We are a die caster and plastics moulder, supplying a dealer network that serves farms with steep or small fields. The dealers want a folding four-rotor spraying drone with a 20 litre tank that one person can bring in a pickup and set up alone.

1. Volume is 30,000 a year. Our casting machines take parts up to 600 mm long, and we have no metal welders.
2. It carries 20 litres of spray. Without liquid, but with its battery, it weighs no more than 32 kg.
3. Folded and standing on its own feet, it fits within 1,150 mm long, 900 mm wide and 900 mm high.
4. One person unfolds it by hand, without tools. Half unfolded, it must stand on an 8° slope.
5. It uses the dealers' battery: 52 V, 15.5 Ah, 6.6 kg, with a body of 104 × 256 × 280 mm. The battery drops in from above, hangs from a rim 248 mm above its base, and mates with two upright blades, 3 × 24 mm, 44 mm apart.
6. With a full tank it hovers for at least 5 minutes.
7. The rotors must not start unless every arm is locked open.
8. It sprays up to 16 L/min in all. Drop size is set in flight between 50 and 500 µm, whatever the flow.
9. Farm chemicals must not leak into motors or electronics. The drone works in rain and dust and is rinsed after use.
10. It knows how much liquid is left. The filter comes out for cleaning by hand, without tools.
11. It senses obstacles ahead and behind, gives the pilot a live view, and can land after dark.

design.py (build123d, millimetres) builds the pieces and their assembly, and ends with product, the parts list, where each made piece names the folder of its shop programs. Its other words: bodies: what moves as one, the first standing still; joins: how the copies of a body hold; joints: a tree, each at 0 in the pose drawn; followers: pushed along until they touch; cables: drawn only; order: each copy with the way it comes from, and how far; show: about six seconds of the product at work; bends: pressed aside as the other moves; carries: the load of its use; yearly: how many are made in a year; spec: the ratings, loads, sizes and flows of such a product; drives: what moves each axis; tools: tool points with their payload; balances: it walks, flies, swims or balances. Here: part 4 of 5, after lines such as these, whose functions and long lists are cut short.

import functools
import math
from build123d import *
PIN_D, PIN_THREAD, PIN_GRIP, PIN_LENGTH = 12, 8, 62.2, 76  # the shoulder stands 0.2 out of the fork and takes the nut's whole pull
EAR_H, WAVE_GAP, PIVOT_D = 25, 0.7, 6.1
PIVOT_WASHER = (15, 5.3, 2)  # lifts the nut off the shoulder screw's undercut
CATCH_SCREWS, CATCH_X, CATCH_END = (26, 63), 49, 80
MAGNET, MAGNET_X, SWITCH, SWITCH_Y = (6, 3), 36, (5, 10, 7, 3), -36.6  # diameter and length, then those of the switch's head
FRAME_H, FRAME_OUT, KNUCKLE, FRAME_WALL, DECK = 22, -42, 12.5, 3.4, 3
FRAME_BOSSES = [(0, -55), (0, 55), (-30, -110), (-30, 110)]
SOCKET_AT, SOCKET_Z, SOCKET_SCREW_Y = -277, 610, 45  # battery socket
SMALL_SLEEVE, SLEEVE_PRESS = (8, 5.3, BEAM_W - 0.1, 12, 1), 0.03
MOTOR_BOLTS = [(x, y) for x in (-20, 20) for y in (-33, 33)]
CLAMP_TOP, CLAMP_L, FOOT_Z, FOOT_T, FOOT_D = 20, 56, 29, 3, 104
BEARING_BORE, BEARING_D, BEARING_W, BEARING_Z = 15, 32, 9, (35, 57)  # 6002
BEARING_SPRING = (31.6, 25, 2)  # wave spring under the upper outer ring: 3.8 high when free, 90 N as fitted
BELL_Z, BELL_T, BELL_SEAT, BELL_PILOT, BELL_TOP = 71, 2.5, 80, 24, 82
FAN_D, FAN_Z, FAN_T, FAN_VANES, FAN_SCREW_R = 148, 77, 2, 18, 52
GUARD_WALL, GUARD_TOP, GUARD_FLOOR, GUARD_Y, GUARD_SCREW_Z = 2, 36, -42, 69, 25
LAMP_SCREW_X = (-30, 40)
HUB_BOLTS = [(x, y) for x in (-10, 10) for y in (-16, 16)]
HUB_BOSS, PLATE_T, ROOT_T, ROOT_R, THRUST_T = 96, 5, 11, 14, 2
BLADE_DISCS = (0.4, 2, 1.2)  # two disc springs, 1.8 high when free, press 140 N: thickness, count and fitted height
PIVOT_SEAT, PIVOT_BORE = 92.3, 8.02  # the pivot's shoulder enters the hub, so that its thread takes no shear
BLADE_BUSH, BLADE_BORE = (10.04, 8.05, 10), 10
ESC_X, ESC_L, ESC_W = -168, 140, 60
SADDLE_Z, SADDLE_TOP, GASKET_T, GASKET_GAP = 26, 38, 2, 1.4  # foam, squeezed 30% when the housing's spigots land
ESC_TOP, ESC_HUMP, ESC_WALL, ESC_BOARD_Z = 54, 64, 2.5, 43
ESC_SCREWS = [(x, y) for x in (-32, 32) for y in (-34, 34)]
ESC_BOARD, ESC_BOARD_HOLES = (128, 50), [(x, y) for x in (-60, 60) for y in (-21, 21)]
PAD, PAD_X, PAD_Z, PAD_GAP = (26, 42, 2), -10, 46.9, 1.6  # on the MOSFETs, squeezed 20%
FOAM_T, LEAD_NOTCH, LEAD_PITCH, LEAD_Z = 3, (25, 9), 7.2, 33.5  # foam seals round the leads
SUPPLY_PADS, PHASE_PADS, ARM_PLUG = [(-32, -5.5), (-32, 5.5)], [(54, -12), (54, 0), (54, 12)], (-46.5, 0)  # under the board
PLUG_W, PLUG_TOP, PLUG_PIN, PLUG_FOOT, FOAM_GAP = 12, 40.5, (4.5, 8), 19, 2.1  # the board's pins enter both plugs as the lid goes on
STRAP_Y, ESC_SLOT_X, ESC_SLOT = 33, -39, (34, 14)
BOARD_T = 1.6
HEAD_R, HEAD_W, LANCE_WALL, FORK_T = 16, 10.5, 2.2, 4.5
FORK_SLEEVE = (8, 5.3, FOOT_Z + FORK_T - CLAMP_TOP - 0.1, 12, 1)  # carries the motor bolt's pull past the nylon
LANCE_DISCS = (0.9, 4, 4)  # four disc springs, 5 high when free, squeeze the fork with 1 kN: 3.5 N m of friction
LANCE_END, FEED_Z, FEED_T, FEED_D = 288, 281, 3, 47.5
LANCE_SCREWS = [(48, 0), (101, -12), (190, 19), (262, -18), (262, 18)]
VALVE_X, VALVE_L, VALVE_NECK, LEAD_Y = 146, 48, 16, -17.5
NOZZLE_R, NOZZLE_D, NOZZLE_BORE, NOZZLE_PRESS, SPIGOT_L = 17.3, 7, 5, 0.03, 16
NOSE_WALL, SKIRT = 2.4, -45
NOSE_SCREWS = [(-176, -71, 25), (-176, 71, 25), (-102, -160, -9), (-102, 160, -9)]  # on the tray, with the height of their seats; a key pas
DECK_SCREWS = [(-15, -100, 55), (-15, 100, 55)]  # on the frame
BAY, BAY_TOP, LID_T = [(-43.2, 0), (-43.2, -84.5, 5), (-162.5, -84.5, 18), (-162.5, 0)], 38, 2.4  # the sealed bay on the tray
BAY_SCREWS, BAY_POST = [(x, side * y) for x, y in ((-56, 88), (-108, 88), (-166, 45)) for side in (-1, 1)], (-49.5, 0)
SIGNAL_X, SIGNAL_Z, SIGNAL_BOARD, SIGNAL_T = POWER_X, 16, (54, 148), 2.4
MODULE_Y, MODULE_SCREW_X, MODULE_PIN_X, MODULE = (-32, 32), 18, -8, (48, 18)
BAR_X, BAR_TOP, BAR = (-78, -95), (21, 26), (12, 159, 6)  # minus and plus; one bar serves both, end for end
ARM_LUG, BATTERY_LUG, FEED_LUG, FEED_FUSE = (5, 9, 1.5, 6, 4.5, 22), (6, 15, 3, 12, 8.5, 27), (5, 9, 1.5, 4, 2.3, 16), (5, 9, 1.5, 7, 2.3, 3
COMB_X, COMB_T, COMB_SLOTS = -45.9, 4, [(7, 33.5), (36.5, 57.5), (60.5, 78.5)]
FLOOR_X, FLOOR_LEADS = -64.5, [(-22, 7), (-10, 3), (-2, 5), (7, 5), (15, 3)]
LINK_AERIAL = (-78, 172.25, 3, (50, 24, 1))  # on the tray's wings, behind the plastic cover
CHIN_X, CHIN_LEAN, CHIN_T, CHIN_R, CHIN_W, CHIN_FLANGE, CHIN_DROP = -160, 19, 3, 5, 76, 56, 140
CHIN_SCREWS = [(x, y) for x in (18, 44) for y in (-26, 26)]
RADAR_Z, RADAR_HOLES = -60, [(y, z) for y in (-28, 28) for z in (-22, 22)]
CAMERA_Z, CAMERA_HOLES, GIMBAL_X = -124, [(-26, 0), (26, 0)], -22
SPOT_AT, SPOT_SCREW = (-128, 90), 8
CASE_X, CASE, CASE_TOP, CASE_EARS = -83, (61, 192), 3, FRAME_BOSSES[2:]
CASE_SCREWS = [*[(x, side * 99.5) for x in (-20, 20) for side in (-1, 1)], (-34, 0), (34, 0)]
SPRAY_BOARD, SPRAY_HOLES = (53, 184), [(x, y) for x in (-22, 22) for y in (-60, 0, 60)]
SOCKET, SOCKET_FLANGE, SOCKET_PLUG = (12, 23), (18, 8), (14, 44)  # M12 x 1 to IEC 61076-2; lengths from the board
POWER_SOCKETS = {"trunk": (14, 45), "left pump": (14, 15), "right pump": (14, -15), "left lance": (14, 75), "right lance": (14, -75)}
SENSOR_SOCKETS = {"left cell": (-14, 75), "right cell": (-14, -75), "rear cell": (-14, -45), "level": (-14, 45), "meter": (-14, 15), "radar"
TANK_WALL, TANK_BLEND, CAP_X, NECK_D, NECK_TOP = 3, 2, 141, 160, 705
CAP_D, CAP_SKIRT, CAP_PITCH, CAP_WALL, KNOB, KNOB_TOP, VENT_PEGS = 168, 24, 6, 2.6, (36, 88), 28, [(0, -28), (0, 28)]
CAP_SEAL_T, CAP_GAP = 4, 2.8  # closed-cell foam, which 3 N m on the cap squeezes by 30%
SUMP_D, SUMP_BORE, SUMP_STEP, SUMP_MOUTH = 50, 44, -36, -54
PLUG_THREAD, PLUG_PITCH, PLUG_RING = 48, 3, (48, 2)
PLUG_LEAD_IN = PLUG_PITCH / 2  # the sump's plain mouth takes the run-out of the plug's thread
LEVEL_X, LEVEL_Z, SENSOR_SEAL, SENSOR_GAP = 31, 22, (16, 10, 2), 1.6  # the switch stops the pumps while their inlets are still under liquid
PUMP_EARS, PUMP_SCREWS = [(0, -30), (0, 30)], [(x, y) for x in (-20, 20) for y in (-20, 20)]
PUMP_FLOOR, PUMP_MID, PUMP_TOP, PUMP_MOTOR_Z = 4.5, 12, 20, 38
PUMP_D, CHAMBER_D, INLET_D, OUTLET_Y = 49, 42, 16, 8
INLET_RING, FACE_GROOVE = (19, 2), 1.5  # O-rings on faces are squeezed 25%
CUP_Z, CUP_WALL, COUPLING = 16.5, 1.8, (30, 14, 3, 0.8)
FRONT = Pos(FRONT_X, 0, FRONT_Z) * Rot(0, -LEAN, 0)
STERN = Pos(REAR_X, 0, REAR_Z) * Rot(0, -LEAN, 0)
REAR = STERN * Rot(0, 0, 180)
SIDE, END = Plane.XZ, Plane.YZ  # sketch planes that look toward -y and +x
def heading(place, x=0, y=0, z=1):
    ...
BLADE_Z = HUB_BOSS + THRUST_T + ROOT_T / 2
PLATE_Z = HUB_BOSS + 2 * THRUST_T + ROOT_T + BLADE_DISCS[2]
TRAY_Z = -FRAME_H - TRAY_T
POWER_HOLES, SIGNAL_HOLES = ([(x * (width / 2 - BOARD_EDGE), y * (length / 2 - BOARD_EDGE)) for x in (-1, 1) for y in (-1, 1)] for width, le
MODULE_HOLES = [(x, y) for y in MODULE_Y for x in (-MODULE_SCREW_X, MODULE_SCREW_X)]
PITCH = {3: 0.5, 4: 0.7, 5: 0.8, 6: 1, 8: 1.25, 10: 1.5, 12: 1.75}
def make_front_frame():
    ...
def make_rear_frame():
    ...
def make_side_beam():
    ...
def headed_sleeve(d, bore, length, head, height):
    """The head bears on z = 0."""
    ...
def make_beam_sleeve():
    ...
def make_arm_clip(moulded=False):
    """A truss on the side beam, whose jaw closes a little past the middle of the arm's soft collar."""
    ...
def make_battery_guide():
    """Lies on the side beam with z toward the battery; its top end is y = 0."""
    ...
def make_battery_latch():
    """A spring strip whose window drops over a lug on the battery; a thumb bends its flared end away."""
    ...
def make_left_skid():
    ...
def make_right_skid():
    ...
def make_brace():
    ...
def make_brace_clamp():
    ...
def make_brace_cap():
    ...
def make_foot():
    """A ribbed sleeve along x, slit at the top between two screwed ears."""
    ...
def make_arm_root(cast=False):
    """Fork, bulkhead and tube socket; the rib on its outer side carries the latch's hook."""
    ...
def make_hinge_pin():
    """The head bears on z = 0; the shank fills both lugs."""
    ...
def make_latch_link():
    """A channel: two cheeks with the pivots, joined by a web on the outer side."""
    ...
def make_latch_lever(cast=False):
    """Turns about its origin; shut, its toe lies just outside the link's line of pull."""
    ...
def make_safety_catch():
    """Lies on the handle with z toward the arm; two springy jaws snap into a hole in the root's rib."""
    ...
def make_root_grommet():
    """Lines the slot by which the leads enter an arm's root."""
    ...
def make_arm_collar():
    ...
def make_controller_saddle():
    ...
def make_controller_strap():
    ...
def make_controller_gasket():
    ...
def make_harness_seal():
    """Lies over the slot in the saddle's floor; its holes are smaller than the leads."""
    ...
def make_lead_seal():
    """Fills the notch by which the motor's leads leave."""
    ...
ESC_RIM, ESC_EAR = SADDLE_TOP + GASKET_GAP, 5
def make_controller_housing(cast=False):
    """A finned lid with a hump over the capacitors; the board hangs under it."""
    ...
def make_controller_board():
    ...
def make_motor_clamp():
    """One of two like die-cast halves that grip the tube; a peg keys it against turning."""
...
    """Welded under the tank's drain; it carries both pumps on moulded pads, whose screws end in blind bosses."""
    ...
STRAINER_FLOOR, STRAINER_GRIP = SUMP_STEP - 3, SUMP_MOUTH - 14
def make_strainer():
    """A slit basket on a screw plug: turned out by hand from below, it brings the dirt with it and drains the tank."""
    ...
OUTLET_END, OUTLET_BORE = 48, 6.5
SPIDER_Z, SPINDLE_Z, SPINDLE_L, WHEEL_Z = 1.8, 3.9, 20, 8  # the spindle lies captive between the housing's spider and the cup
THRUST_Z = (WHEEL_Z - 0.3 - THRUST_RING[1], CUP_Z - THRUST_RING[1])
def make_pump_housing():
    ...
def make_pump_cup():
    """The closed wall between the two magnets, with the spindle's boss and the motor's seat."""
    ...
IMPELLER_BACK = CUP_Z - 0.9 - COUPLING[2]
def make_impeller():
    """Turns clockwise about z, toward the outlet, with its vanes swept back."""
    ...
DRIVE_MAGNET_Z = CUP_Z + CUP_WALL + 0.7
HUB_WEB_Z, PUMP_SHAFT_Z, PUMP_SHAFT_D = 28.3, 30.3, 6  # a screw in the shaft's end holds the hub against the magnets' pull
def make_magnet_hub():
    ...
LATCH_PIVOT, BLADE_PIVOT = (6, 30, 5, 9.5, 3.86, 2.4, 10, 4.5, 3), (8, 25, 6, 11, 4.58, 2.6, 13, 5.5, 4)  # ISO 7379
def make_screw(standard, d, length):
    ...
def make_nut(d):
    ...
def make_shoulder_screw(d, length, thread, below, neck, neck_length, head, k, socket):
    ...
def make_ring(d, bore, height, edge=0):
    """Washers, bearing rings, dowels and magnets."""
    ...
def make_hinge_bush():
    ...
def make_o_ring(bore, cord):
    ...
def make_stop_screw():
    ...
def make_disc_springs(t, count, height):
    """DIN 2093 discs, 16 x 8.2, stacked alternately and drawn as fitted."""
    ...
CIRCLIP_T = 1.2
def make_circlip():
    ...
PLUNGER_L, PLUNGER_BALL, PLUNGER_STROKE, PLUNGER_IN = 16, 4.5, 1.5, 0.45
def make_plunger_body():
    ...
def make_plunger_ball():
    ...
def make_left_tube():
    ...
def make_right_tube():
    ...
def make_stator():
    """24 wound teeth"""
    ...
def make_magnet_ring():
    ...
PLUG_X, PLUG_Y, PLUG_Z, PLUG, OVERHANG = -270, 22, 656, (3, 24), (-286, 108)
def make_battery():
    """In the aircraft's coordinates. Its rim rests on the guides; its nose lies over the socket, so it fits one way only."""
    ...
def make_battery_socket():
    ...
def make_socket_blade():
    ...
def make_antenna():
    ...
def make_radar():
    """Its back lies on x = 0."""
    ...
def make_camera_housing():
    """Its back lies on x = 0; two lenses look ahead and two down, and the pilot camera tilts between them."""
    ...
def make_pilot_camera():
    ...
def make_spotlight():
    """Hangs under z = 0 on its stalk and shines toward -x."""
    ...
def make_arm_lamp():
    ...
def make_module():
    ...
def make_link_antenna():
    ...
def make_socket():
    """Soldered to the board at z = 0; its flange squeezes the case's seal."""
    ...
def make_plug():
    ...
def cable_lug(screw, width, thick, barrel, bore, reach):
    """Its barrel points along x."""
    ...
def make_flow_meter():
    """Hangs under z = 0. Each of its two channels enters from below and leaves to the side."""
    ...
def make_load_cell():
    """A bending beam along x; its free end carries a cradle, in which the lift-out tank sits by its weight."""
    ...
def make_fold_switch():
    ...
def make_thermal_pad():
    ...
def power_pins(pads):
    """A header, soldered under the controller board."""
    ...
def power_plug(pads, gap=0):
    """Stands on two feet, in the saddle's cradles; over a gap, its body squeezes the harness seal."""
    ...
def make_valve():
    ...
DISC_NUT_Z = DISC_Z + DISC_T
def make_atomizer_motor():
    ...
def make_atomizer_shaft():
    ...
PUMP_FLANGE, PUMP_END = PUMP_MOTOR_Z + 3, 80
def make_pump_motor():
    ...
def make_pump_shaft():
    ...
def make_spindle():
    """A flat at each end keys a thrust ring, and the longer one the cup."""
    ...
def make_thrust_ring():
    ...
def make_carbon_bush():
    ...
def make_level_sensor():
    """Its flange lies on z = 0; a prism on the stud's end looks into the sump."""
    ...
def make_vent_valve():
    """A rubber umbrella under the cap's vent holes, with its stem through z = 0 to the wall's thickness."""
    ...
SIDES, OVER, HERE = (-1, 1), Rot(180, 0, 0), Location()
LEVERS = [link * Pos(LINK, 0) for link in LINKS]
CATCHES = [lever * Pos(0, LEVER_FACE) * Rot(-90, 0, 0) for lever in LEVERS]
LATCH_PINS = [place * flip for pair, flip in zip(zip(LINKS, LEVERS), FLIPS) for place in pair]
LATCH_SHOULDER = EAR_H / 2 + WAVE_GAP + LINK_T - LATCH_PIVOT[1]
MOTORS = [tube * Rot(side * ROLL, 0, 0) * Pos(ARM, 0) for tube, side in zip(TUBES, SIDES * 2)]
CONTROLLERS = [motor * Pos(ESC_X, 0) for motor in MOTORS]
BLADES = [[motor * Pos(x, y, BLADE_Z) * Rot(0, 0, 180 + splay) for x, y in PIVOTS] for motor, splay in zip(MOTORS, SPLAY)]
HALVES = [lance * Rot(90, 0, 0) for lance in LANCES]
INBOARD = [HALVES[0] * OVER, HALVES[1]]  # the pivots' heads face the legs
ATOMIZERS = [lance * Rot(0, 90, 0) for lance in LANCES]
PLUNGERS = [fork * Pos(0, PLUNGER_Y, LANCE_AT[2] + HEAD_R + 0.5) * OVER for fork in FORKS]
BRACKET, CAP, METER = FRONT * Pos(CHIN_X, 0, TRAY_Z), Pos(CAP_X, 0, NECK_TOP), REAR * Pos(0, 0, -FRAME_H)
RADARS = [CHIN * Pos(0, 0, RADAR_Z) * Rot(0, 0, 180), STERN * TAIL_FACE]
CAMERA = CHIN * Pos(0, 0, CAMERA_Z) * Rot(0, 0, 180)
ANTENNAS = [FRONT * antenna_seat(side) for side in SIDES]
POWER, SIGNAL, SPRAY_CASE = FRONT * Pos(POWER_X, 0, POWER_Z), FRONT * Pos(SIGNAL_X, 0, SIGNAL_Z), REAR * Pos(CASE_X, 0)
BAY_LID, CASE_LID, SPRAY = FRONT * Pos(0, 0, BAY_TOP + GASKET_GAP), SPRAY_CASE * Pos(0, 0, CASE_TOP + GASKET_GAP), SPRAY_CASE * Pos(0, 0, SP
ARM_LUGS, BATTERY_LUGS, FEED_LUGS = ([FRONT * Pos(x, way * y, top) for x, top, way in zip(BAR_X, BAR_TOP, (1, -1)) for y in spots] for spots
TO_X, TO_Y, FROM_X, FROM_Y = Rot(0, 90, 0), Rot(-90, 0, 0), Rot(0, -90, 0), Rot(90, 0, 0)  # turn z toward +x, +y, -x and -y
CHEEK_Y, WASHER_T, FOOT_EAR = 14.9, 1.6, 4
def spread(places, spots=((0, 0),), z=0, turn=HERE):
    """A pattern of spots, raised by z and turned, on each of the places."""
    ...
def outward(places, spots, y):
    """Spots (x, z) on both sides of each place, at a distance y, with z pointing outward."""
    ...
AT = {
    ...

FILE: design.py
    "Latch lever": LEVERS, "Safety catch": CATCHES,
    "Catch screw": spread(CATCHES, [(x, 0) for x in CATCH_SCREWS], 1.6),
    "Latch pivot": spread(LATCH_PINS, z=LATCH_SHOULDER), "Pivot washer": spread(LATCH_PINS, z=LATCH_SHOULDER, turn=OVER),
    "Latch nut": spread(LATCH_PINS, z=LATCH_SHOULDER - PIVOT_WASHER[2], turn=OVER),
    "Latch washer": spread(LATCH_PINS, z=EAR_H / 2 + 0.1),
    # speed controllers
    "Controller saddle": CONTROLLERS, "Controller strap": CONTROLLERS, "Controller housing": CONTROLLERS,
    "Strap screw": spread(CONTROLLERS, [(0, -STRAP_Y), (0, STRAP_Y)], -4, OVER),
    "Controller gasket": spread(CONTROLLERS, z=SADDLE_TOP),
    "Harness seal": spread(CONTROLLERS, z=SADDLE_Z + 2.5), "Lead seal": spread(CONTROLLERS, [(ESC_L / 2 - FOAM_T, 0)], LEAD_Z, TO_X * Rot(0, 0, 90)),
    "Housing screw": spread(CONTROLLERS, ESC_SCREWS, ESC_RIM + ESC_EAR),
    "Thermal pad": spread(CONTROLLERS, [(PAD_X, 0)], PAD_Z),
    "Controller board": spread(CONTROLLERS, z=ESC_BOARD_Z),
    "Supply pins": CONTROLLERS, "Supply plug": CONTROLLERS, "Phase pins": CONTROLLERS, "Phase plug": CONTROLLERS,
    "Controller screw": spread(CONTROLLERS, ESC_BOARD_HOLES, ESC_BOARD_Z, OVER),
    # motors and propellers
    "Motor clamp": [motor * turn for motor in MOTORS for turn in (HERE, OVER)],
    "Motor foot": MOTORS, "Stator": MOTORS, "Motor shaft": MOTORS, "Rotor bell": MOTORS, "Magnet ring": MOTORS, "Fan cover": MOTORS, "Motor guard": MOTORS, "Blade hub": MOTORS,
    "Front motor bolt": spread(MOTORS[:2], MOTOR_BOLTS, -CLAMP_TOP, OVER), "Fork sleeve": spread(MOTORS[2:], MOTOR_BOLTS, -FOOT_Z - FORK_T, OVER),
    "Rear motor bolt": spread(MOTORS[2:], MOTOR_BOLTS, -FOOT_Z - FORK_T - FORK_SLEEVE[4], OVER),
    "Bearing outer ring": spread(MOTORS, [(0, 0, z) for z in BEARING_Z]), "Bearing inner ring": spread(MOTORS, [(0, 0, z) for z in BEARING_Z]),
    "Bearing spacer": spread(MOTORS, z=LIP_Z[0]), "Bearing spring": spread(MOTORS, z=LIP_Z[1]), "Circlip": spread(MOTORS, z=BEARING_Z[0] - CIRCLIP_T),
    "Shaft nut": spread(MOTORS, z=BELL_TOP), "Fan screw": spread(MOTORS, FAN_SCREWS, FAN_Z + FAN_T),
    "Guard screw": outward(MOTORS, [(0, GUARD_SCREW_Z)], GUARD_Y - 0.4),
    "Arm lamp": spread(MOTORS[:2], z=GUARD_FLOOR), "Lamp screw": spread(MOTORS[:2], [(x, 0) for x in LAMP_SCREW_X], GUARD_FLOOR + GUARD_WALL),
    "Hub plate": spread(MOTORS, z=PLATE_Z), "Hub bolt": spread(MOTORS, HUB_BOLTS, PLATE_Z + PLATE_T),
    "Clockwise blade": BLADES[0] + BLADES[3], "Anticlockwise blade": BLADES[1] + BLADES[2], "Blade tang": [place for pair in BLADES for place in pair],
    "Blade bush": spread(MOTORS, PIVOTS, BLADE_Z - BLADE_BUSH[2] / 2),
    "Lower washer": spread(MOTORS, PIVOTS, HUB_BOSS), "Upper washer": spread(MOTORS, PIVOTS, BLADE_Z + ROOT_T / 2),
    "Blade spring": spread(MOTORS, PIVOTS, PLATE_Z - BLADE_DISCS[2]), "Blade pivot": spread(MOTORS, PIVOTS, PIVOT_SEAT),
    # lances
    "Left fork": MOTORS[2:3], "Right fork": MOTORS[3:], "Plunger body": PLUNGERS, "Plunger ball": spread(PLUNGERS, z=-PLUNGER_IN),
    "Lance shell": HALVES, "Lance back": HALVES, "Lance screw": spread(HALVES, LANCE_SCREWS, LANCE_WELL_Z),
    "Lance washer": [half * turn * Pos(0, 0, CHEEK_Y) for half in HALVES for turn in (HERE, OVER)], "Lance spring": spread(INBOARD, z=-CHEEK_Y - WASHER_T, turn=OVER),
    "Lance bolt": spread(INBOARD, z=CHEEK_Y + WASHER_T), "Lance nut": spread(INBOARD, z=-CHEEK_Y - WASHER_T - LANCE_DISCS[2], turn=OVER),
    "Valve": spread(ATOMIZERS, z=VALVE_X), "Feed ring": ATOMIZERS, "Atomizer motor": ATOMIZERS, "Atomizer shaft": ATOMIZERS, "Spray disc": ATOMIZERS, "Disc lid": ATOMIZERS,
    "Atomizer screw": spread(ATOMIZERS, ATOMIZER_SCREWS, FEED_Z + FEED_T), "Disc nut": spread(ATOMIZERS, z=DISC_NUT_Z),
    "Nozzle": spread(ATOMIZERS, [(0, NOZZLE_R)], FEED_Z, OVER), "Nozzle clip": spread(ATOMIZERS, [(0, NOZZLE_R)], FEED_Z - 4, OVER),
    # nose and tail
    "Nose tray": [FRONT], "Nose cover": [FRONT], "Tail cover": [STERN], "Sensor bracket": [BRACKET], "Power board": [POWER], "Signal board": [SIGNAL],
    "Bay lid": [BAY_LID], "Bay gasket": [BAY_LID], "Bay screw": spread([BAY_LID], [*BAY_SCREWS, BAY_POST], LID_T), "Floor seal": spread([FRONT], [(FLOOR_X, 0)], -FRAME_H),
    "Lead comb": [FRONT * Pos(COMB_X, 0) * Rot(0, 0, -90) * FROM_Y, FRONT * Pos(COMB_X - COMB_T, 0) * Rot(0, 0, 90) * FROM_Y],
    "Link antenna": [place * Rot(-0.6 * side, 0, 0) * OVER for side, place in zip(SIDES, outward([FRONT], [LINK_AERIAL[0:3:2]], LINK_AERIAL[1]))],
    "Tray screw": spread([FRONT], FRAME_BOSSES, TRAY_Z, OVER), "Nose screw": spread([FRONT], NOSE_SCREWS, NOSE_WALL),
    "Deck screw": spread([FRONT], DECK_SCREWS, NOSE_WALL), "Tail screw": spread([STERN], TAIL_SEATS, NOSE_WALL) + spread([STERN], [hole["at"] for hole in TAIL_HOLES[-2:]], turn=TO_X),
    "Bus bar": [FRONT * Pos(x, 0, top) * Rot(0, 0, turn) for x, top, turn in zip(BAR_X, BAR_TOP, (0, 180))],
    "Bar screw": [FRONT * Pos(*spot, top) for spots, top in zip(BAR_SCREWS, BAR_TOP) for spot in spots],
    "Cable lug": ARM_LUGS, "Feed lug": FEED_LUGS[:1], "Feed fuse": FEED_LUGS[1:], "Lug washer": spread(ARM_LUGS + FEED_LUGS, z=ARM_LUG[2]), "Lug screw": spread(ARM_LUGS + FEED_LUGS, z=ARM_LUG[2] + 0.5),
    "Battery lug": BATTERY_LUGS, "Battery lug washer": spread(BATTERY_LUGS, z=BATTERY_LUG[2]), "Battery lug screw": spread(BATTERY_LUGS, z=BATTERY_LUG[2] + 0.5),
    "Power board screw": spread([POWER], POWER_HOLES, BOARD_T), "Signal board screw": spread([SIGNAL], SIGNAL_HOLES, SIGNAL_T),
    **{name: spread([SIGNAL], [(0, y)], SIGNAL_T) for name, y in zip(("Radio module", "Flight module"), MODULE_Y)},
    "Module screw": spread([SIGNAL], MODULE_HOLES, turn=OVER),
    "Bracket screw": spread([BRACKET], CHIN_SCREWS, -CHIN_T, OVER), "Radar": RADARS,
    "Radar screw": [radar * Pos(-wall, y, z) * FROM_X for radar, wall in zip(RADARS, (CHIN_T, NOSE_WALL)) for y, z in RADAR_HOLES],
    "Camera housing": [CAMERA], "Pilot camera": [CAMERA * Pos(-GIMBAL_X, 0)],
    "Camera screw": spread([CAMERA], [(-CHIN_T, y, z) for y, z in CAMERA_HOLES], turn=FROM_X),
    "Spotlight": spread([FRONT], [(SPOT_AT[0], side * SPOT_AT[1]) for side in SIDES], TRAY_Z), "Spotlight screw": spread([FRONT], SPOT_SCREWS, -FRAME_H),
    "Antenna": ANTENNAS, "Antenna nut": spread(ANTENNAS, z=-NOSE_WALL, turn=OVER),
    "Battery socket": [HERE], "Socket blade": spread([HERE], [(PLUG_X, side * PLUG_Y) for side in SIDES]),
    "Socket screw": spread([HERE], [(SOCKET_AT, side * SOCKET_SCREW_Y) for side in SIDES], SOCKET_Z + 4), "Battery": [HERE],
    "Flow meter": [METER], "Meter screw": spread([METER], FRAME_BOSSES[:2], -3, OVER),
    "Spray case": [SPRAY_CASE], "Case screw": spread([REAR], CASE_EARS, TRAY_Z, OVER), "Socket seal": spread([SPRAY_CASE], z=-FRAME_H),
    "Spray board": [SPRAY], "Spray board screw": spread([SPRAY], SPRAY_HOLES, BOARD_T), "Case lid": [CASE_LID], "Case gasket": [CASE_LID], "Case lid screw": spread([CASE_LID], CASE_SCREWS, LID_T),
    **{f"{kind} {half}": spread([SPRAY], spots.values(), turn=OVER) for kind, spots in (("Power", POWER_SOCKETS), ("Sensor", SENSOR_SOCKETS)) for half in ("socket", "plug")},
    # tank and pumps
    "Tank": [HERE], "Tank cap": [CAP], "Cap seal": spread([CAP], z=CAP_GAP - CAP_SEAL_T), "Vent cover": spread([CAP], z=KNOB_TOP), "Vent valve": spread([CAP], z=KNOB_TOP - CAP_WALL),
    "Sump": [SUMP], "Strainer": [SUMP], "Strainer seal": spread([SUMP], z=SUMP_MOUTH + FACE_GROOVE / 2),
    "Level sensor": [SUMP * Pos(LEVEL_X + SENSOR_GAP, 0, LEVEL_Z) * TO_X], "Sensor seal": [SUMP * Pos(LEVEL_X, 0, LEVEL_Z) * TO_X],
    "Pump housing": PUMPS, "Pump cup": PUMPS, "Impeller": PUMPS, "Magnet hub": PUMPS, "Pump motor": PUMPS, "Pump shaft": PUMPS,
    "Pump seal": spread(PUMPS, z=PUMP_TOP - 1.4), "Spindle": spread(PUMPS, z=SPINDLE_Z),
    "Inlet seal": spread(PUMPS, z=FACE_GROOVE / 2), "Carbon bush": spread(PUMPS, z=WHEEL_Z),
    "Thrust ring": spread(PUMPS, [(0, 0, z) for z in THRUST_Z]),
    "Magnet screw": spread(PUMPS, z=HUB_WEB_Z, turn=OVER), "Hose clip": spread(PUMPS, [(OUTLET_END - 14, OUTLET_Y)], PUMP_MID, TO_X),
    "Impeller magnet": spread(PUMPS, z=IMPELLER_BACK), "Drive magnet": spread(PUMPS, z=DRIVE_MAGNET_Z),
    "Pump screw": spread(PUMPS, PUMP_SCREWS, PUMP_FLANGE), "Pump mount screw": spread(PUMPS, PUMP_EARS, PUMP_MID),
}
SCREWS = {  # all stainless; those that go into tapped metal carry a locking patch to DIN 267-28
    "Beam bolt": ("ISO7380", 8, 40), "Keeper screw": ("ISO7380", 4, 10), "Clip bolt": ("ISO7380", 5, 35), "Guide bolt": ("ISO7380", 5, 35), "Cell bolt": ("ISO7380", 5, 45), "Cell screw": ("ISO7380", 5, 25),
    "Leg bolt": ("ISO7380", 5, 45), "Foot screw": ("ISO4762", 3, 14), "Tee screw": ("ISO4762", 4, 16), "Brace bolt": ("ISO4762", 4, 35), "Root bolt": ("ISO4762", 5, 65),
    "Catch screw": ("ISO7380", 3, 6), "Strap screw": ("TAPPING", 4.2, 19), "Housing screw": ("TAPPING", 3.5, 16), "Controller screw": ("ISO7380", 3, 6),
    "Front motor bolt": ("ISO4762", 5, 50), "Rear motor bolt": ("ISO4762", 5, 65), "Fan screw": ("ISO7380", 3, 10), "Guard screw": ("ISO7380", 3, 10), "Lamp screw": ("ISO7380", 3, 8),
    "Hub bolt": ("ISO7380", 5, 45), "Lance screw": ("TAPPING", 2.9, 13), "Lance bolt": ("ISO7380", 8, 50), "Atomizer screw": ("ISO7380", 3, 8),
    "Tray screw": ("ISO4762", 4, 12), "Nose screw": ("TAPPING", 3.5, 13), "Deck screw": ("ISO4762", 4, 12), "Tail screw": ("ISO4762", 4, 12), "Bar screw": ("TAPPING", 3.5, 16),
    "Lug screw": ("ISO7380", 5, 8), "Battery lug screw": ("ISO7380", 6, 10), "Bay screw": ("TAPPING", 3.5, 13), "Power board screw": ("TAPPING", 2.9, 9.5), "Signal board screw": ("TAPPING", 2.9, 9.5), "Module screw": ("ISO7380", 3, 8),
    "Bracket screw": ("TAPPING", 4.2, 13), "Radar screw": ("ISO4762", 4, 10), "Camera screw": ("ISO4762", 4, 10), "Spotlight screw": ("ISO7380", 3, 8),
    "Case screw": ("ISO4762", 4, 12), "Spray board screw": ("TAPPING", 2.9, 9.5), "Case lid screw": ("TAPPING", 3.5, 13),
    "Socket screw": ("ISO4762", 4, 12), "Meter screw": ("ISO4762", 4, 12), "Magnet screw": ("ISO7380", 3, 8), "Pump screw": ("TAPPING", 3.5, 32), "Pump mount screw": ("TAPPING", 4.2, 25),
}
LOCK_NUTS = {"Beam nut": 8, "Clip nut": 5, "Guide nut": 5, "Cell nut": 5, "Foot nut": 3, "Tee nut": 4, "Brace nut": 4, "Root nut": 5, "Hinge nut": PIN_THREAD, "Latch nut": 5, "Lance nut": 8, "Disc nut": 4,
             "Shaft nut": 12, "Antenna nut": 10, "Keeper nut": 4}


def placed(name, piece=None):
    """The copies of a piece, each in its place; screws and nuts are built from their lists."""
    if piece is None:
        piece = make_screw(*SCREWS[name]) if name in SCREWS else make_nut(LOCK_NUTS[name])
    return [place * piece for place in AT[name]]


if __name__ == "__main__":
    assembly = Compound(children=[
        *placed("Front frame", make_front_frame()),  # Front frame
        *placed("Rear frame", make_rear_frame()),  # Rear frame
        *placed("Left skid", make_left_skid()),  # Left skid
        *placed("Right skid", make_right_skid()),  # Right skid
        *placed("Hinge bush", make_hinge_bush()),  # Hinge bush
        *placed("Fold switch", make_fold_switch()),  # Fold switch
        *placed("Stop screw", make_stop_screw()),  # Stop screw
        *placed("Side beam", make_side_beam()),  # Side beam
        *placed("Beam sleeve", make_beam_sleeve()),  # Beam sleeve
        *placed("Small sleeve", headed_sleeve(*SMALL_SLEEVE)),  # Small sleeve
        *placed("Beam bolt"),  # Beam bolt
        *placed("Beam nut"),  # Beam nut
        *placed("Arm clip", make_arm_clip()),  # Arm clip
        *placed("Clip bolt"),  # Clip bolt
        *placed("Clip nut"),  # Clip nut
        *placed("Battery guide", make_battery_guide()),  # Battery guide
        *placed("Guide bolt"),  # Guide bolt
        *placed("Guide nut"),  # Guide nut
        *placed("Battery latch", make_battery_latch()),  # Battery latch
        *placed("Keeper screw"),  # Keeper screw
        *placed("Keeper nut"),  # Keeper nut
        *placed("Load cell", make_load_cell()),  # Load cell
        *placed("Cell bolt"),  # Cell bolt
        *placed("Cell nut"),  # Cell nut
        *placed("Cell screw"),  # Cell screw
        *placed("Leg bolt"),  # Leg bolt
        *placed("Foot", make_foot()),  # Foot
        *placed("Foot screw"),  # Foot screw
        *placed("Foot nut"),  # Foot nut
        *placed("Brace", make_brace()),  # Brace
        *placed("Brace clamp", make_brace_clamp()),  # Brace clamp
        *placed("Brace cap", make_brace_cap()),  # Brace cap
        *placed("Tee screw"),  # Tee screw
        *placed("Tee nut"),  # Tee nut
        *placed("Brace bolt"),  # Brace bolt
        *placed("Brace nut"),  # Brace nut

        *placed("Left tube", make_left_tube()),  # Left tube
        *placed("Right tube", make_right_tube()),  # Right tube
        *placed("Arm root", make_arm_root()),  # Arm root
        *placed("Root bolt"),  # Root bolt
        *placed("Root nut"),  # Root nut
        *placed("Root grommet", make_root_grommet()),  # Root grommet
        *placed("Fold magnet", make_ring(MAGNET[0], 0, MAGNET[1], 0.15)),  # Fold magnet
        *placed("Arm collar", make_arm_collar()),  # Arm collar
        *placed("Hinge pin", make_hinge_pin()),  # Hinge pin
        *placed("Hinge washer", make_ring(16, 8.4, WASHER_T)),  # Hinge washer
        *placed("Hinge nut"),  # Hinge nut
        *placed("Latch link", make_latch_link()),  # Latch link
        *placed("Latch lever", make_latch_lever()),  # Latch lever
        *placed("Safety catch", make_safety_catch()),  # Safety catch
        *placed("Catch screw"),  # Catch screw
        *placed("Latch pivot", make_shoulder_screw(*LATCH_PIVOT)),  # Latch pivot
        *placed("Pivot washer", make_ring(*PIVOT_WASHER)),  # Pivot washer
        *placed("Latch nut"),  # Latch nut
        *placed("Latch washer", make_ring(12, 6.4, 0.5)),  # Latch washer
        *placed("Controller saddle", make_controller_saddle()),  # Controller saddle
        *placed("Controller strap", make_controller_strap()),  # Controller strap
        *placed("Controller housing", make_controller_housing()),  # Controller housing
        *placed("Strap screw"),  # Strap screw
        *placed("Controller gasket", make_controller_gasket()),  # Controller gasket
        *placed("Harness seal", make_harness_seal()),  # Harness seal
        *placed("Lead seal", make_lead_seal()),  # Lead seal
        *placed("Housing screw"),  # Housing screw
        *placed("Thermal pad", make_thermal_pad()),  # Thermal pad
        *placed("Controller board", make_controller_board()),  # Controller board
        *placed("Supply pins", power_pins(SUPPLY_PADS)),  # Supply pins
        *placed("Supply plug", power_plug(SUPPLY_PADS, FOAM_GAP)),  # Supply plug
        *placed("Phase pins", power_pins(PHASE_PADS)),  # Phase pins
        *placed("Phase plug", power_plug(PHASE_PADS)),  # Phase plug
        *placed("Controller screw"),  # Controller screw
        *placed("Motor clamp", make_motor_clamp()),  # Motor clamp
        *placed("Motor foot", make_motor_foot()),  # Motor foot
        *placed("Stator", make_stator()),  # Stator
        *placed("Motor shaft", make_motor_shaft()),  # Motor shaft
        *placed("Rotor bell", make_rotor_bell()),  # Rotor bell
        *placed("Magnet ring", make_magnet_ring()),  # Magnet ring
        *placed("Fan cover", make_fan_cover()),  # Fan cover
        *placed("Motor guard", make_motor_guard()),  # Motor guard
        *placed("Blade hub", make_blade_hub()),  # Blade hub
        *placed("Front motor bolt"),  # Front motor bolt
        *placed("Fork sleeve", headed_sleeve(*FORK_SLEEVE)),  # Fork sleeve
        *placed("Rear motor bolt"),  # Rear motor bolt
        *placed("Bearing outer ring", make_ring(BEARING_D, 21, BEARING_W, 0.3)),  # Bearing outer ring
        *placed("Bearing inner ring", make_ring(20.4, BEARING_BORE, BEARING_W)),  # Bearing inner ring
        *placed("Bearing spacer", make_bearing_spacer()),  # Bearing spacer
        *placed("Bearing spring", make_ring(*BEARING_SPRING)),  # Bearing spring
        *placed("Circlip", make_circlip()),  # Circlip
        *placed("Shaft nut"),  # Shaft nut
        *placed("Fan screw"),  # Fan screw
        *placed("Guard screw"),  # Guard screw
        *placed("Arm lamp", make_arm_lamp()),  # Arm lamp
        *placed("Lamp screw"),  # Lamp screw
        *placed("Hub plate", make_hub_plate()),  # Hub plate
        *placed("Hub bolt"),  # Hub bolt
        *placed("Clockwise blade", make_clockwise_blade()),  # Clockwise blade
        *placed("Anticlockwise blade", make_anticlockwise_blade()),  # Anticlockwise blade
        *placed("Blade tang", make_blade_tang()),  # Blade tang
        *placed("Blade bush", make_ring(*BLADE_BUSH, 0.3)),  # Blade bush
        *placed("Lower washer", make_ring(24, 8.4, THRUST_T)),  # Lower washer
        *placed("Upper washer", make_ring(24, 8.4, THRUST_T)),  # Upper washer
        *placed("Blade spring", make_disc_springs(*BLADE_DISCS)),  # Blade spring
        *placed("Blade pivot", make_shoulder_screw(*BLADE_PIVOT)),  # Blade pivot
        *placed("Left fork", make_left_fork()),  # Left fork
        *placed("Right fork", make_right_fork()),  # Right fork
        *placed("Plunger body", make_plunger_body()),  # Plunger body
        *placed("Plunger ball", make_plunger_ball()),  # Plunger ball
        *placed("Lance shell", make_lance_shell()),  # Lance shell
        *placed("Lance back", make_lance_back()),  # Lance back
        *placed("Lance screw"),  # Lance screw
        *placed("Lance washer", make_ring(16, 8.4, WASHER_T)),  # Lance washer
        *placed("Lance spring", make_disc_springs(*LANCE_DISCS)),  # Lance spring
        *placed("Lance bolt"),  # Lance bolt
        *placed("Lance nut"),  # Lance nut
        *placed("Valve", make_valve()),  # Valve
        *placed("Feed ring", make_feed_ring()),  # Feed ring
        *placed("Nozzle", make_nozzle()),  # Nozzle
        *placed("Nozzle clip", make_ring(9.8, 8.8, 5)),  # Nozzle clip
        *placed("Atomizer motor", make_atomizer_motor()),  # Atomizer motor
        *placed("Atomizer shaft", make_atomizer_shaft()),  # Atomizer shaft
        *placed("Spray disc", make_spray_disc()),  # Spray disc
        *placed("Disc lid", make_disc_lid()),  # Disc lid
        *placed("Atomizer screw"),  # Atomizer screw
        *placed("Disc nut"),  # Disc nut
        *placed("Nose tray", make_nose_tray()),  # Nose tray
        *placed("Nose cover", make_nose_cover()),  # Nose cover
        *placed("Tail cover", make_tail_cover()),  # Tail cover
        *placed("Sensor bracket", make_sensor_bracket()),  # Sensor bracket
        *placed("Power board", make_power_board()),  # Power board
        *placed("Signal board", make_signal_board()),  # Signal board
        *placed("Floor seal", make_floor_seal()),  # Floor seal
        *placed("Lead comb", make_lead_comb()),  # Lead comb
        *placed("Bay lid", make_bay_lid()),  # Bay lid
        *placed("Bay gasket", make_bay_gasket()),  # Bay gasket
        *placed("Bay screw"),  # Bay screw
        *placed("Link antenna", make_link_antenna()),  # Link antenna
        *placed("Tray screw"),  # Tray screw
        *placed("Nose screw"),  # Nose screw
        *placed("Deck screw"),  # Deck screw
        *placed("Tail screw"),  # Tail screw
        *placed("Bus bar", make_bus_bar()),  # Bus bar
        *placed("Bar screw"),  # Bar screw
        *placed("Cable lug", cable_lug(*ARM_LUG)),  # Cable lug
        *placed("Lug washer", make_ring(10, 5.3, 0.5)),  # Lug washer
        *placed("Lug screw"),  # Lug screw
        *placed("Feed lug", cable_lug(*FEED_LUG)),  # Feed lug
        *placed("Feed fuse", cable_lug(*FEED_FUSE)),  # Feed fuse
        *placed("Battery lug", cable_lug(*BATTERY_LUG)),  # Battery lug
        *placed("Battery lug washer", make_ring(12, 6.4, 0.5)),  # Battery lug washer
        *placed("Battery lug screw"),  # Battery lug screw
        *placed("Power board screw"),  # Power board screw
        *placed("Signal board screw"),  # Signal board screw
        *placed("Radio module", make_module()),  # Radio module
        *placed("Flight module", make_module()),  # Flight module
        *placed("Module screw"),  # Module screw
        *placed("Bracket screw"),  # Bracket screw
        *placed("Radar", make_radar()),  # Radar
        *placed("Radar screw"),  # Radar screw
        *placed("Camera housing", make_camera_housing()),  # Camera housing
        *placed("Pilot camera", make_pilot_camera()),  # Pilot camera
        *placed("Camera screw"),  # Camera screw
        *placed("Spotlight", make_spotlight()),  # Spotlight
        *placed("Spotlight screw"),  # Spotlight screw
        *placed("Antenna", make_antenna()),  # Antenna
        *placed("Antenna nut"),  # Antenna nut
        *placed("Battery socket", make_battery_socket()),  # Battery socket
        *placed("Socket blade", make_socket_blade()),  # Socket blade
        *placed("Socket screw"),  # Socket screw
        *placed("Battery", make_battery()),  # Battery
        *placed("Flow meter", make_flow_meter()),  # Flow meter
        *placed("Meter screw"),  # Meter screw
        *placed("Spray case", make_spray_case()),  # Spray case
        *placed("Case screw"),  # Case screw
        *placed("Socket seal", make_socket_seal()),  # Socket seal
        *placed("Spray board", make_spray_board()),  # Spray board
        *placed("Spray board screw"),  # Spray board screw
        *placed("Case lid", make_case_lid()),  # Case lid
        *placed("Case gasket", make_case_gasket()),  # Case gasket
        *placed("Case lid screw"),  # Case lid screw
        *placed("Power socket", make_socket()),  # Power socket
        *placed("Power plug", make_plug()),  # Power plug
        *placed("Sensor socket", make_socket()),  # Sensor socket
        *placed("Sensor plug", make_plug()),  # Sensor plug
        *placed("Tank", make_tank()),  # Tank
        *placed("Tank cap", make_tank_cap()),  # Tank cap
        *placed("Cap seal", make_cap_seal()),  # Cap seal
        *placed("Vent cover", make_vent_cover()),  # Vent cover
        *placed("Vent valve", make_vent_valve()),  # Vent valve
        *placed("Sump", make_sump()),  # Sump
        *placed("Level sensor", make_level_sensor()),  # Level sensor
        *placed("Sensor seal", make_ring(*SENSOR_SEAL)),  # Sensor seal
        *placed("Strainer", make_strainer()),  # Strainer
        *placed("Pump housing", make_pump_housing()),  # Pump housing
        *placed("Pump cup", make_pump_cup()),  # Pump cup
        *placed("Impeller", make_impeller()),  # Impeller
        *placed("Magnet hub", make_magnet_hub()),  # Magnet hub
        *placed("Pump motor", make_pump_motor()),  # Pump motor
        *placed("Pump shaft", make_pump_shaft()),  # Pump shaft
        *placed("Pump seal", make_o_ring(CHAMBER_D, 2)),  # Pump seal
        *placed("Spindle", make_spindle()),  # Spindle
        *placed("Carbon bush", make_carbon_bush()),  # Carbon bush
        *placed("Thrust ring", make_thrust_ring()),  # Thrust ring
        *placed("Inlet seal", make_o_ring(*INLET_RING)),  # Inlet seal
        *placed("Strainer seal", make_o_ring(*PLUG_RING)),  # Strainer seal
        *placed("Magnet screw"),  # Magnet screw
        *placed("Hose clip", make_ring(12.2, 11, 6)),  # Hose clip
        *placed("Impeller magnet", make_ring(*COUPLING)),  # Impeller magnet
        *placed("Drive magnet", make_ring(*COUPLING)),  # Drive magnet
        *placed("Pump screw"),  # Pump screw
        *placed("Pump mount screw"),  # Pump mount screw
    ])


# ---------------------------------------------------------------- the product's lists

BLACK, GREY, PAINT, NYLON = "#1b1b1e plastic", "#8e909b plastic", "#1d1d20 paint", "PA6-GF30"
ANODISED = "#222225 anodised"
CASTING, TUBING, STAINLESS = "aluminium A380", "aluminium 6061-T6", "stainless steel 304"
MADE = {  # the plastics are UV-stabilised grades
    "Front frame": (CASTING, PAINT), "Rear frame": (CASTING, PAINT), "Side beam": (TUBING, ANODISED), "Beam sleeve": (TUBING, "aluminium"), "Arm clip": (NYLON, BLACK), "Battery guide": (NYLON, BLACK),
    "Battery latch": ("stainless spring steel 301", "stainless steel"),
    "Left skid": (TUBING, PAINT), "Right skid": (TUBING, PAINT), "Brace": (TUBING, PAINT), "Brace clamp": (NYLON, BLACK), "Brace cap": (NYLON, BLACK), "Foot": ("TPU", "black rubber"),
    "Arm root": (CASTING, PAINT), "Hinge pin": ("stainless steel 17-4 PH", "stainless steel"), "Arm collar": ("TPU", "black rubber"), "Root grommet": ("TPU", "black rubber"),
    "Blade tang": (STAINLESS, "stainless steel"), "Latch link": (STAINLESS, "stainless steel"), "Latch lever": (CASTING, PAINT), "Safety catch": ("acetal (POM)", "#b3202c plastic"),
    "Controller saddle": (NYLON + " V0", BLACK), "Controller strap": (NYLON, BLACK), "Controller housing": (CASTING, "#24242c paint"), "Controller board": ("FR4", "green plastic"),
    **{name: ("foam", "black rubber") for name in ("Controller gasket", "Harness seal", "Lead seal", "Cap seal", "Bay gasket", "Lead comb", "Floor seal", "Case gasket", "Socket seal")},  # closed-cell EPDM
    "Motor clamp": (CASTING, PAINT), "Motor foot": (CASTING, PAINT), "Motor shaft": ("stainless steel 303", "stainless steel"), "Bearing spacer": (TUBING, "aluminium"), "Rotor bell": (CASTING, PAINT),
    "Fan cover": (NYLON, BLACK), "Motor guard": ("PC-ABS", GREY), "Blade hub": (TUBING, ANODISED), "Hub plate": ("aluminium 5052-H32", ANODISED),
    "Clockwise blade": (NYLON, "#59606f plastic"), "Anticlockwise blade": (NYLON, "#59606f plastic"),
    "Left fork": (NYLON, BLACK), "Right fork": (NYLON, BLACK), "Lance shell": (NYLON, BLACK), "Lance back": (NYLON, BLACK),
    "Feed ring": (CASTING, PAINT), "Nozzle": ("stainless steel 316", "stainless steel"), "Spray disc": ("acetal (POM)", BLACK), "Disc lid": ("acetal (POM)", BLACK),
    "Nose tray": (NYLON + " V0", BLACK), "Nose cover": ("PC-ABS V0", "#3f4152 plastic"), "Tail cover": ("PC-ABS", "#c4c5cb plastic"), "Sensor bracket": ("aluminium 5052-H32", ANODISED),
    "Bus bar": ("copper", "tin"), "Power board": ("FR4", "green plastic"), "Signal board": ("FR4", "green plastic"), "Spray board": ("FR4", "green plastic"),
    **{name: (NYLON + " V0", BLACK) for name in ("Bay lid", "Spray case", "Case lid")},
    "Tank": ("HDPE", "#e4e4ea plastic"), "Tank cap": ("PP", "#34353b plastic"), "Vent cover": ("PP", "#dc9a72 plastic"), "Sump": ("HDPE", "#e4e4ea plastic"), "Strainer": ("PP", BLACK),
    "Pump housing": ("PP-GF30", BLACK), "Pump cup": ("PP-GF30", BLACK), "Impeller": ("acetal (POM)", "white plastic"), "Magnet hub": ("acetal (POM)", BLACK),
}


def thread(male, d, start, end, pitch=None):
    return {"male": male, "d": d, "pitch": pitch or PITCH[d], "from": list(start), "to": list(end)}


def tapped(d, spots, depth, on=Plane.XY, level=0):
    return [thread(False, d, on.from_local_coords((*spot, level)), on.from_local_coords((*spot, level + depth))) for spot in spots]


def unit(name, material, finish, grams, threads=()):
    return {"bought": name, "material": material, "finish": finish, "grams": grams} | ({"threads": list(threads)} if threads else {})


PLUNGER, CAMERA_UNIT = "ball plunger M8 x 16, slot, stainless, 15 to 30 N", "stereo cameras with pilot camera on a tilt servo, Ethernet and CAN, 12 V 6 W"
ATOMIZER_UNIT, PUMP_UNIT = "sealed brushless motor 24 x 60 with driver, 52 V 240 W, 14000 rpm", "sealed brushless motor 42 x 42 with driver, 52 V 150 W, 10000 rpm"
SOCKET_UNIT = "two-blade battery socket 60 V 400 A with leads"
MOTOR_KIT = "frameless outrunner motor 100 x 28, wound stator and magnet ring, 59 rpm/V, 52 V 4600 W"
BOUGHT = {
    **{name: {"bought": f"{standard} {'' if standard == 'TAPPING' else 'M'}{d}x{length}", "finish": "blackened stainless steel"} for name, (standard, d, length) in SCREWS.items()},
    **{name: {"bought": f"ISO10511 M{d}", "finish": "stainless steel"} for name, d in LOCK_NUTS.items()},
    "Bearing outer ring": {"bought": "BEARING 6002"}, "Bearing inner ring": {"bought": "BEARING 6002"}, "Lug washer": {"bought": "DIN137 M5"},
    **{name: {"bought": "DIN137 M6"} for name in ("Latch washer", "Battery lug washer")},
    **{name: {"bought": "ISO7089 M8", "finish": "stainless steel"} for name in ("Lance washer", "Hinge washer")}, "Stop screw": {"bought": "ISO4026 M8x16", "finish": "stainless steel"},
    "Fold magnet": {"bought": "MAGNET 6x3"},
    "Spindle": unit(f"alumina pump spindle 4 x {SPINDLE_L} with flats", "alumina ceramic", "white plastic", 0.9), "Thrust ring": unit("alumina thrust ring 4 x 8 x 1.5, D bore", "alumina ceramic", "white plastic", 0.2),
    "Carbon bush": unit("flanged plain bush 4 x 7 x 7, flange 9, carbon graphite", "carbon graphite", BLACK, 0.4),
    **{name: {"bought": f"ORING {bore}x{cord}", "material": "rubber FKM"} for name, (bore, cord) in (("Pump seal", (CHAMBER_D, 2)), ("Inlet seal", INLET_RING), ("Strainer seal", PLUG_RING))},
    **{name: unit(f"headed spacer sleeve {d} x {bore} x {length:.0f}, head {head} x {height}", "aluminium", "aluminium", grams)
       for name, (d, bore, length, head, height), grams in (("Small sleeve", SMALL_SLEEVE, 1.8), ("Fork sleeve", FORK_SLEEVE, 1.3))},
    **{name: unit(f"stack of {count} disc springs DIN 2093, 16 x 8.2 x {t}", "stainless spring steel 301", "stainless steel", round(1.17 * t * count, 1))
       for name, (t, count, _) in (("Blade spring", BLADE_DISCS), ("Lance spring", LANCE_DISCS))},
    "Hinge bush": unit("flanged plain bush 12 x 14 x 15, flange 20, plastic", "filled pa6 with solid lubricant", "dark grey plastic", 1.1),
    "Blade bush": unit("plain bush 8 x 10 x 10, ISO 4379", "phosphor bronze", "bronze", 2.2),
    "Circlip": unit("bore circlip DIN 472 32 x 1.2, groove 33.7 x 1.3", "stainless spring steel 301", "stainless steel", 2.3),
    "Bearing spring": unit("wave spring for a 32 bearing, free height 3.8, 90 N at 2", "stainless spring steel 301", "stainless steel", 1.2),
    **{name: unit(f"stepless ear hose clip {d}, {width} wide", "stainless steel 304", "stainless steel", grams)
       for name, d, width, grams in (("Hose clip", 11, 6, 1), ("Nozzle clip", 8.8, 5, 0.6))},
    "Latch pivot": unit("shoulder screw 6 x 30, M5, ISO 7379, 12.9, zinc flake", "alloy steel 12.9", "zinc steel", 10.4, [thread(True, 5, (0, 0, -2.4), (0, 0, -9.5))]),
    "Pivot washer": unit("thick washer DIN 7349 M5, 5.3 x 15 x 2", "stainless steel 304", "stainless steel", 2.4),
    "Blade pivot": unit("shoulder screw 8 x 25, M6, ISO 7379, 12.9, zinc flake", "alloy steel 12.9", "zinc steel", 17, [thread(True, 6, (0, 0, -2.6), (0, 0, -11))]),
    **{name: unit("plastic thrust washer 8.4 x 24 x 2", "acetal", "white plastic", 1.1) for name in ("Lower washer", "Upper washer")},
    "Plunger body": unit(PLUNGER, "stainless steel", "stainless steel", 4.8, [thread(True, 8, (0, 0, -PLUNGER_L), (0, 0, 0))]), "Plunger ball": unit(PLUNGER, "stainless steel 420", "stainless steel", 0.4),
    **{f"{side} tube": unit(f"carbon fibre tube 50 x 46 x 610, drilled {side.lower()}", "carbon fibre and epoxy", "#202127 plastic", 285) for side in ("Left", "Right")},
    "Stator": unit(MOTOR_KIT, "electrical steel and copper", "copper", 950),
    "Magnet ring": unit(MOTOR_KIT, "steel and neodymium", "stainless steel", 450),
    "Thermal pad": unit("self-adhesive thermal gap pad 26 x 42 x 2, 6 W/mK", "silicone", "grey rubber", 7),
    **{f"{kind} {half}": unit(f"{poles}-pole bullet {what}, 100 A 80 V", "PA and gilt brass", "yellow plastic", grams * poles)
       for kind, poles in (("Supply", 2), ("Phase", 3)) for half, what, grams in (("pins", "header", 2), ("plug", "plug", 3.5))},
    "Battery": unit("lithium battery 14S 52.22 V 15.5 Ah with switch, protection, fuse and thermistor", "PC and cells", "#a9abb3 plastic", 6600),
    "Battery socket": unit(SOCKET_UNIT, "PBT", BLACK, 110), "Socket blade": unit(SOCKET_UNIT, "copper", "silver", 30),
    "Cable lug": unit("insulated cable lug M5, 10 mm2", "copper", "tin", 3), "Battery lug": unit("insulated cable lug M6, 35 mm2", "copper", "tin", 15), "Feed lug": unit("insulated cable lug M5, 2.5 mm2", "copper", "tin", 1.5),
    "Feed fuse": unit("in-line fuse 25 A 80 V on a cable lug M5, 2.5 mm2, insulated", "copper and ceramic", "tin", 4),
    "Link antenna": unit("self-adhesive dipole antenna 2.4 and 5.8 GHz, 50 x 24, with coaxial lead", "FR4", BLACK, 3),
    **{f"{kind} {half}": unit(f"sealed M12 {what}, {rating}", "PA and plated brass", BLACK, grams, [thread(half == "socket", SOCKET[0], (0, 0, SOCKET_PLUG[0]), (0, 0, SOCKET[1]), 1)])
       for kind, rating in (("Power", "L-coded, 5 poles, 16 A 63 V"), ("Sensor", "A-coded, 5 poles, 4 A")) for half, what, grams in (("socket", "board socket", 7), ("plug", "moulded plug", 9))},
    "Antenna": unit("GNSS helix antenna 36 x 29, M10 stud, 5 V 0.2 W", "PC", "#3f4152 plastic", 30, [thread(True, 10, (0, 0, 0), (0, 0, -16))]),
    "Radar": unit("phased-array radar 24 GHz, 12 V 9 W", "PC and aluminium", "#232326 plastic", 260, tapped(4, RADAR_HOLES, 10, END)),
    "Camera housing": unit(CAMERA_UNIT, "aluminium", "#4a4a50 plastic", 170, tapped(4, CAMERA_HOLES, 10, END)), "Pilot camera": unit(CAMERA_UNIT, "aluminium", BLACK, 28),
    "Spotlight": unit("LED spotlight on a stalk, with driver, 52 V 10 W", "aluminium", BLACK, 60, tapped(3, [(-SPOT_SCREW, 0), (SPOT_SCREW, 0)], -7)),
    "Arm lamp": unit("LED position lamp, 12 V 2 W", "PC", "#26262a plastic", 32, tapped(3, [(x, 0) for x in LAMP_SCREW_X], -7.5)),
    **{f"{kind} module": unit(f"potted {what}, 5 V 4 W", "aluminium", "dark grey paint", 75, tapped(3, [(-MODULE_SCREW_X, 0), (MODULE_SCREW_X, 0)], 8))
       for kind, what in (("Radio", "radio module for control and video, two antenna jacks, Ethernet and CAN"), ("Flight", "flight control module with RTK receiver, two antenna jacks and two CAN ports"))},
    "Load cell": unit("sealed bending beam load cell 30 kg with overload stop, 5 V", "aluminium", "aluminium", 42), "Fold switch": unit("potted Hall switch 5 x 13, 35 mT, open drain, 4 to 24 V", "PBT", BLACK, 2),
    "Flow meter": unit("two-channel electromagnetic flow meter, 12 L/min each, hose unions, two pulse outputs, 12 V 1 W", "PP", BLACK, 190),
    "Valve": unit("in-line solenoid valve, normally closed, Kv 0.8, hose unions, 12 V 4 W", "PP and stainless steel", BLACK, 95),
    "Atomizer motor": unit(ATOMIZER_UNIT, "aluminium", ANODISED, 105, tapped(3, ATOMIZER_SCREWS, -7, level=FEED_Z)),
    "Atomizer shaft": unit(ATOMIZER_UNIT, "stainless steel", "stainless steel", 65, [thread(True, 4, (0, 0, DISC_NUT_Z - 0.3), (0, 0, DISC_NUT_Z + 6))]),
    "Pump motor": unit(PUMP_UNIT, "aluminium", ANODISED, 190), "Pump shaft": unit(PUMP_UNIT, "stainless steel", "stainless steel", 90, tapped(3, [(0, 0)], 8, level=PUMP_SHAFT_Z)),
    **{name: unit("magnetic disc coupling 30 x 14, four poles, sealed, 0.18 N m", "neodymium", "dark grey plastic", 12) for name in ("Impeller magnet", "Drive magnet")},
    "Level sensor": unit("optical level switch, M10 stud, 5 V", "PPSU", "white plastic", 8, [thread(True, 10, (0, 0, 0), (0, 0, -10.5))]),
    "Sensor seal": unit("sealing washer 10 x 16 x 2", "rubber FKM", "black rubber", 0.5), "Vent valve": unit("umbrella valve 16", "silicone", "red rubber", 0.3),
}
PIECES = {name: {"folder": name.lower().replace(" ", "_"), "material": material, "finish": finish} for name, (material, finish) in MADE.items()} | BOUGHT
PIECES["Safety catch"]["flexible"] = PIECES["Battery latch"]["flexible"] = PIECES["Circlip"]["flexible"] = True
PIECES["Tank"]["threads"] = [thread(True, NECK_D, (CAP_X, 0, NECK_TOP - CAP_SKIRT), (CAP_X, 0, NECK_TOP), CAP_PITCH)]
PIECES["Tank cap"]["threads"] = [thread(False, NECK_D, (0, 0, -CAP_SKIRT), (0, 0, 0), CAP_PITCH)]
PIECES["Strainer"]["threads"] = [thread(True, PLUG_THREAD, (0, 0, SUMP_MOUTH + FACE_GROOVE), (0, 0, STRAINER_FLOOR), PLUG_PITCH)]
PIECES["Sump"]["threads"] = [thread(False, PLUG_THREAD, (0, 0, SUMP_MOUTH + FACE_GROOVE + PLUG_LEAD_IN), (0, 0, SUMP_STEP - 2), PLUG_PITCH)]


def copies(*names, k=0, of=1):
    """The copies of the named pieces; or those of the k-th of so many like sets."""
    return [f"{name}-{n + 1}" for name in names for n in range(k * len(AT[name]) // of, (k + 1) * len(AT[name]) // of)]


def on_arm(k, *names):
    return copies(*names, k=k, of=4)


def on_side(k, *names):
    return copies(*names, k=k % 2, of=2)


def place_of(copy):
    name, number = copy.rsplit("-", 1)
    return AT[name][int(number) - 1]


def beam_sleeves(k, name):
    return [copy for copy in copies(name) if place_of(copy).position.Y * SIDES[k] > 0]


def tube_of(k):
    return f"{('Left', 'Right')[k % 2]} tube-{k // 2 + 1}"


def fork_of(k):
    return f"{('Left', 'Right')[k % 2]} fork-1"


def blades_of(k):
    return copies("Clockwise blade" if k in (0, 3) else "Anticlockwise blade", k=k // 2, of=2)


def hinge(name, on, moves, place, axis=(0, 0, 1), **words):
    return {"name": name, "type": "hinge", "on": on, "moves": moves, "at": list(place.position), "axis": list(heading(place, *axis)), **words}


UP, DOWN, AHEAD, BEHIND, LEFT, RIGHT = (0, 0, 1), (0, 0, -1), (-1, 0, 0), (1, 0, 0), (0, -1, 0), (0, 1, 0)


def put(names, way=UP, travel=70, place=None):
    """Steps that bring the copies in, each from that way of its own (or of the place given)."""
    steps = {}
    for copy in names:
        steps.setdefault(tuple(round(v, 5) + 0 for v in heading(place or place_of(copy), *way)), []).append(copy)
    return [{"put": together, "from": list(along), "travel": travel} for along, together in steps.items()]


def fit(name, steps, place, way=UP, travel=100):
    """Builds a group aside and brings it in."""
    return [{"group": name, "steps": steps}, *put([f"@{name}"], way, travel, place)]


def first(names):
    return [{"put": names}]


LINK_CLEAR, LINK_RANGES, LEVER_RANGE, BLADE_RANGE = 110, ([-6, 110], [-6, 160]), [-22, 110], [0, 210]
BODIES, JOINTS, JOINS, DRIVES, FOLLOWERS, BENDS = {"frame": ["Front frame-1"]}, [], [], [], [], []
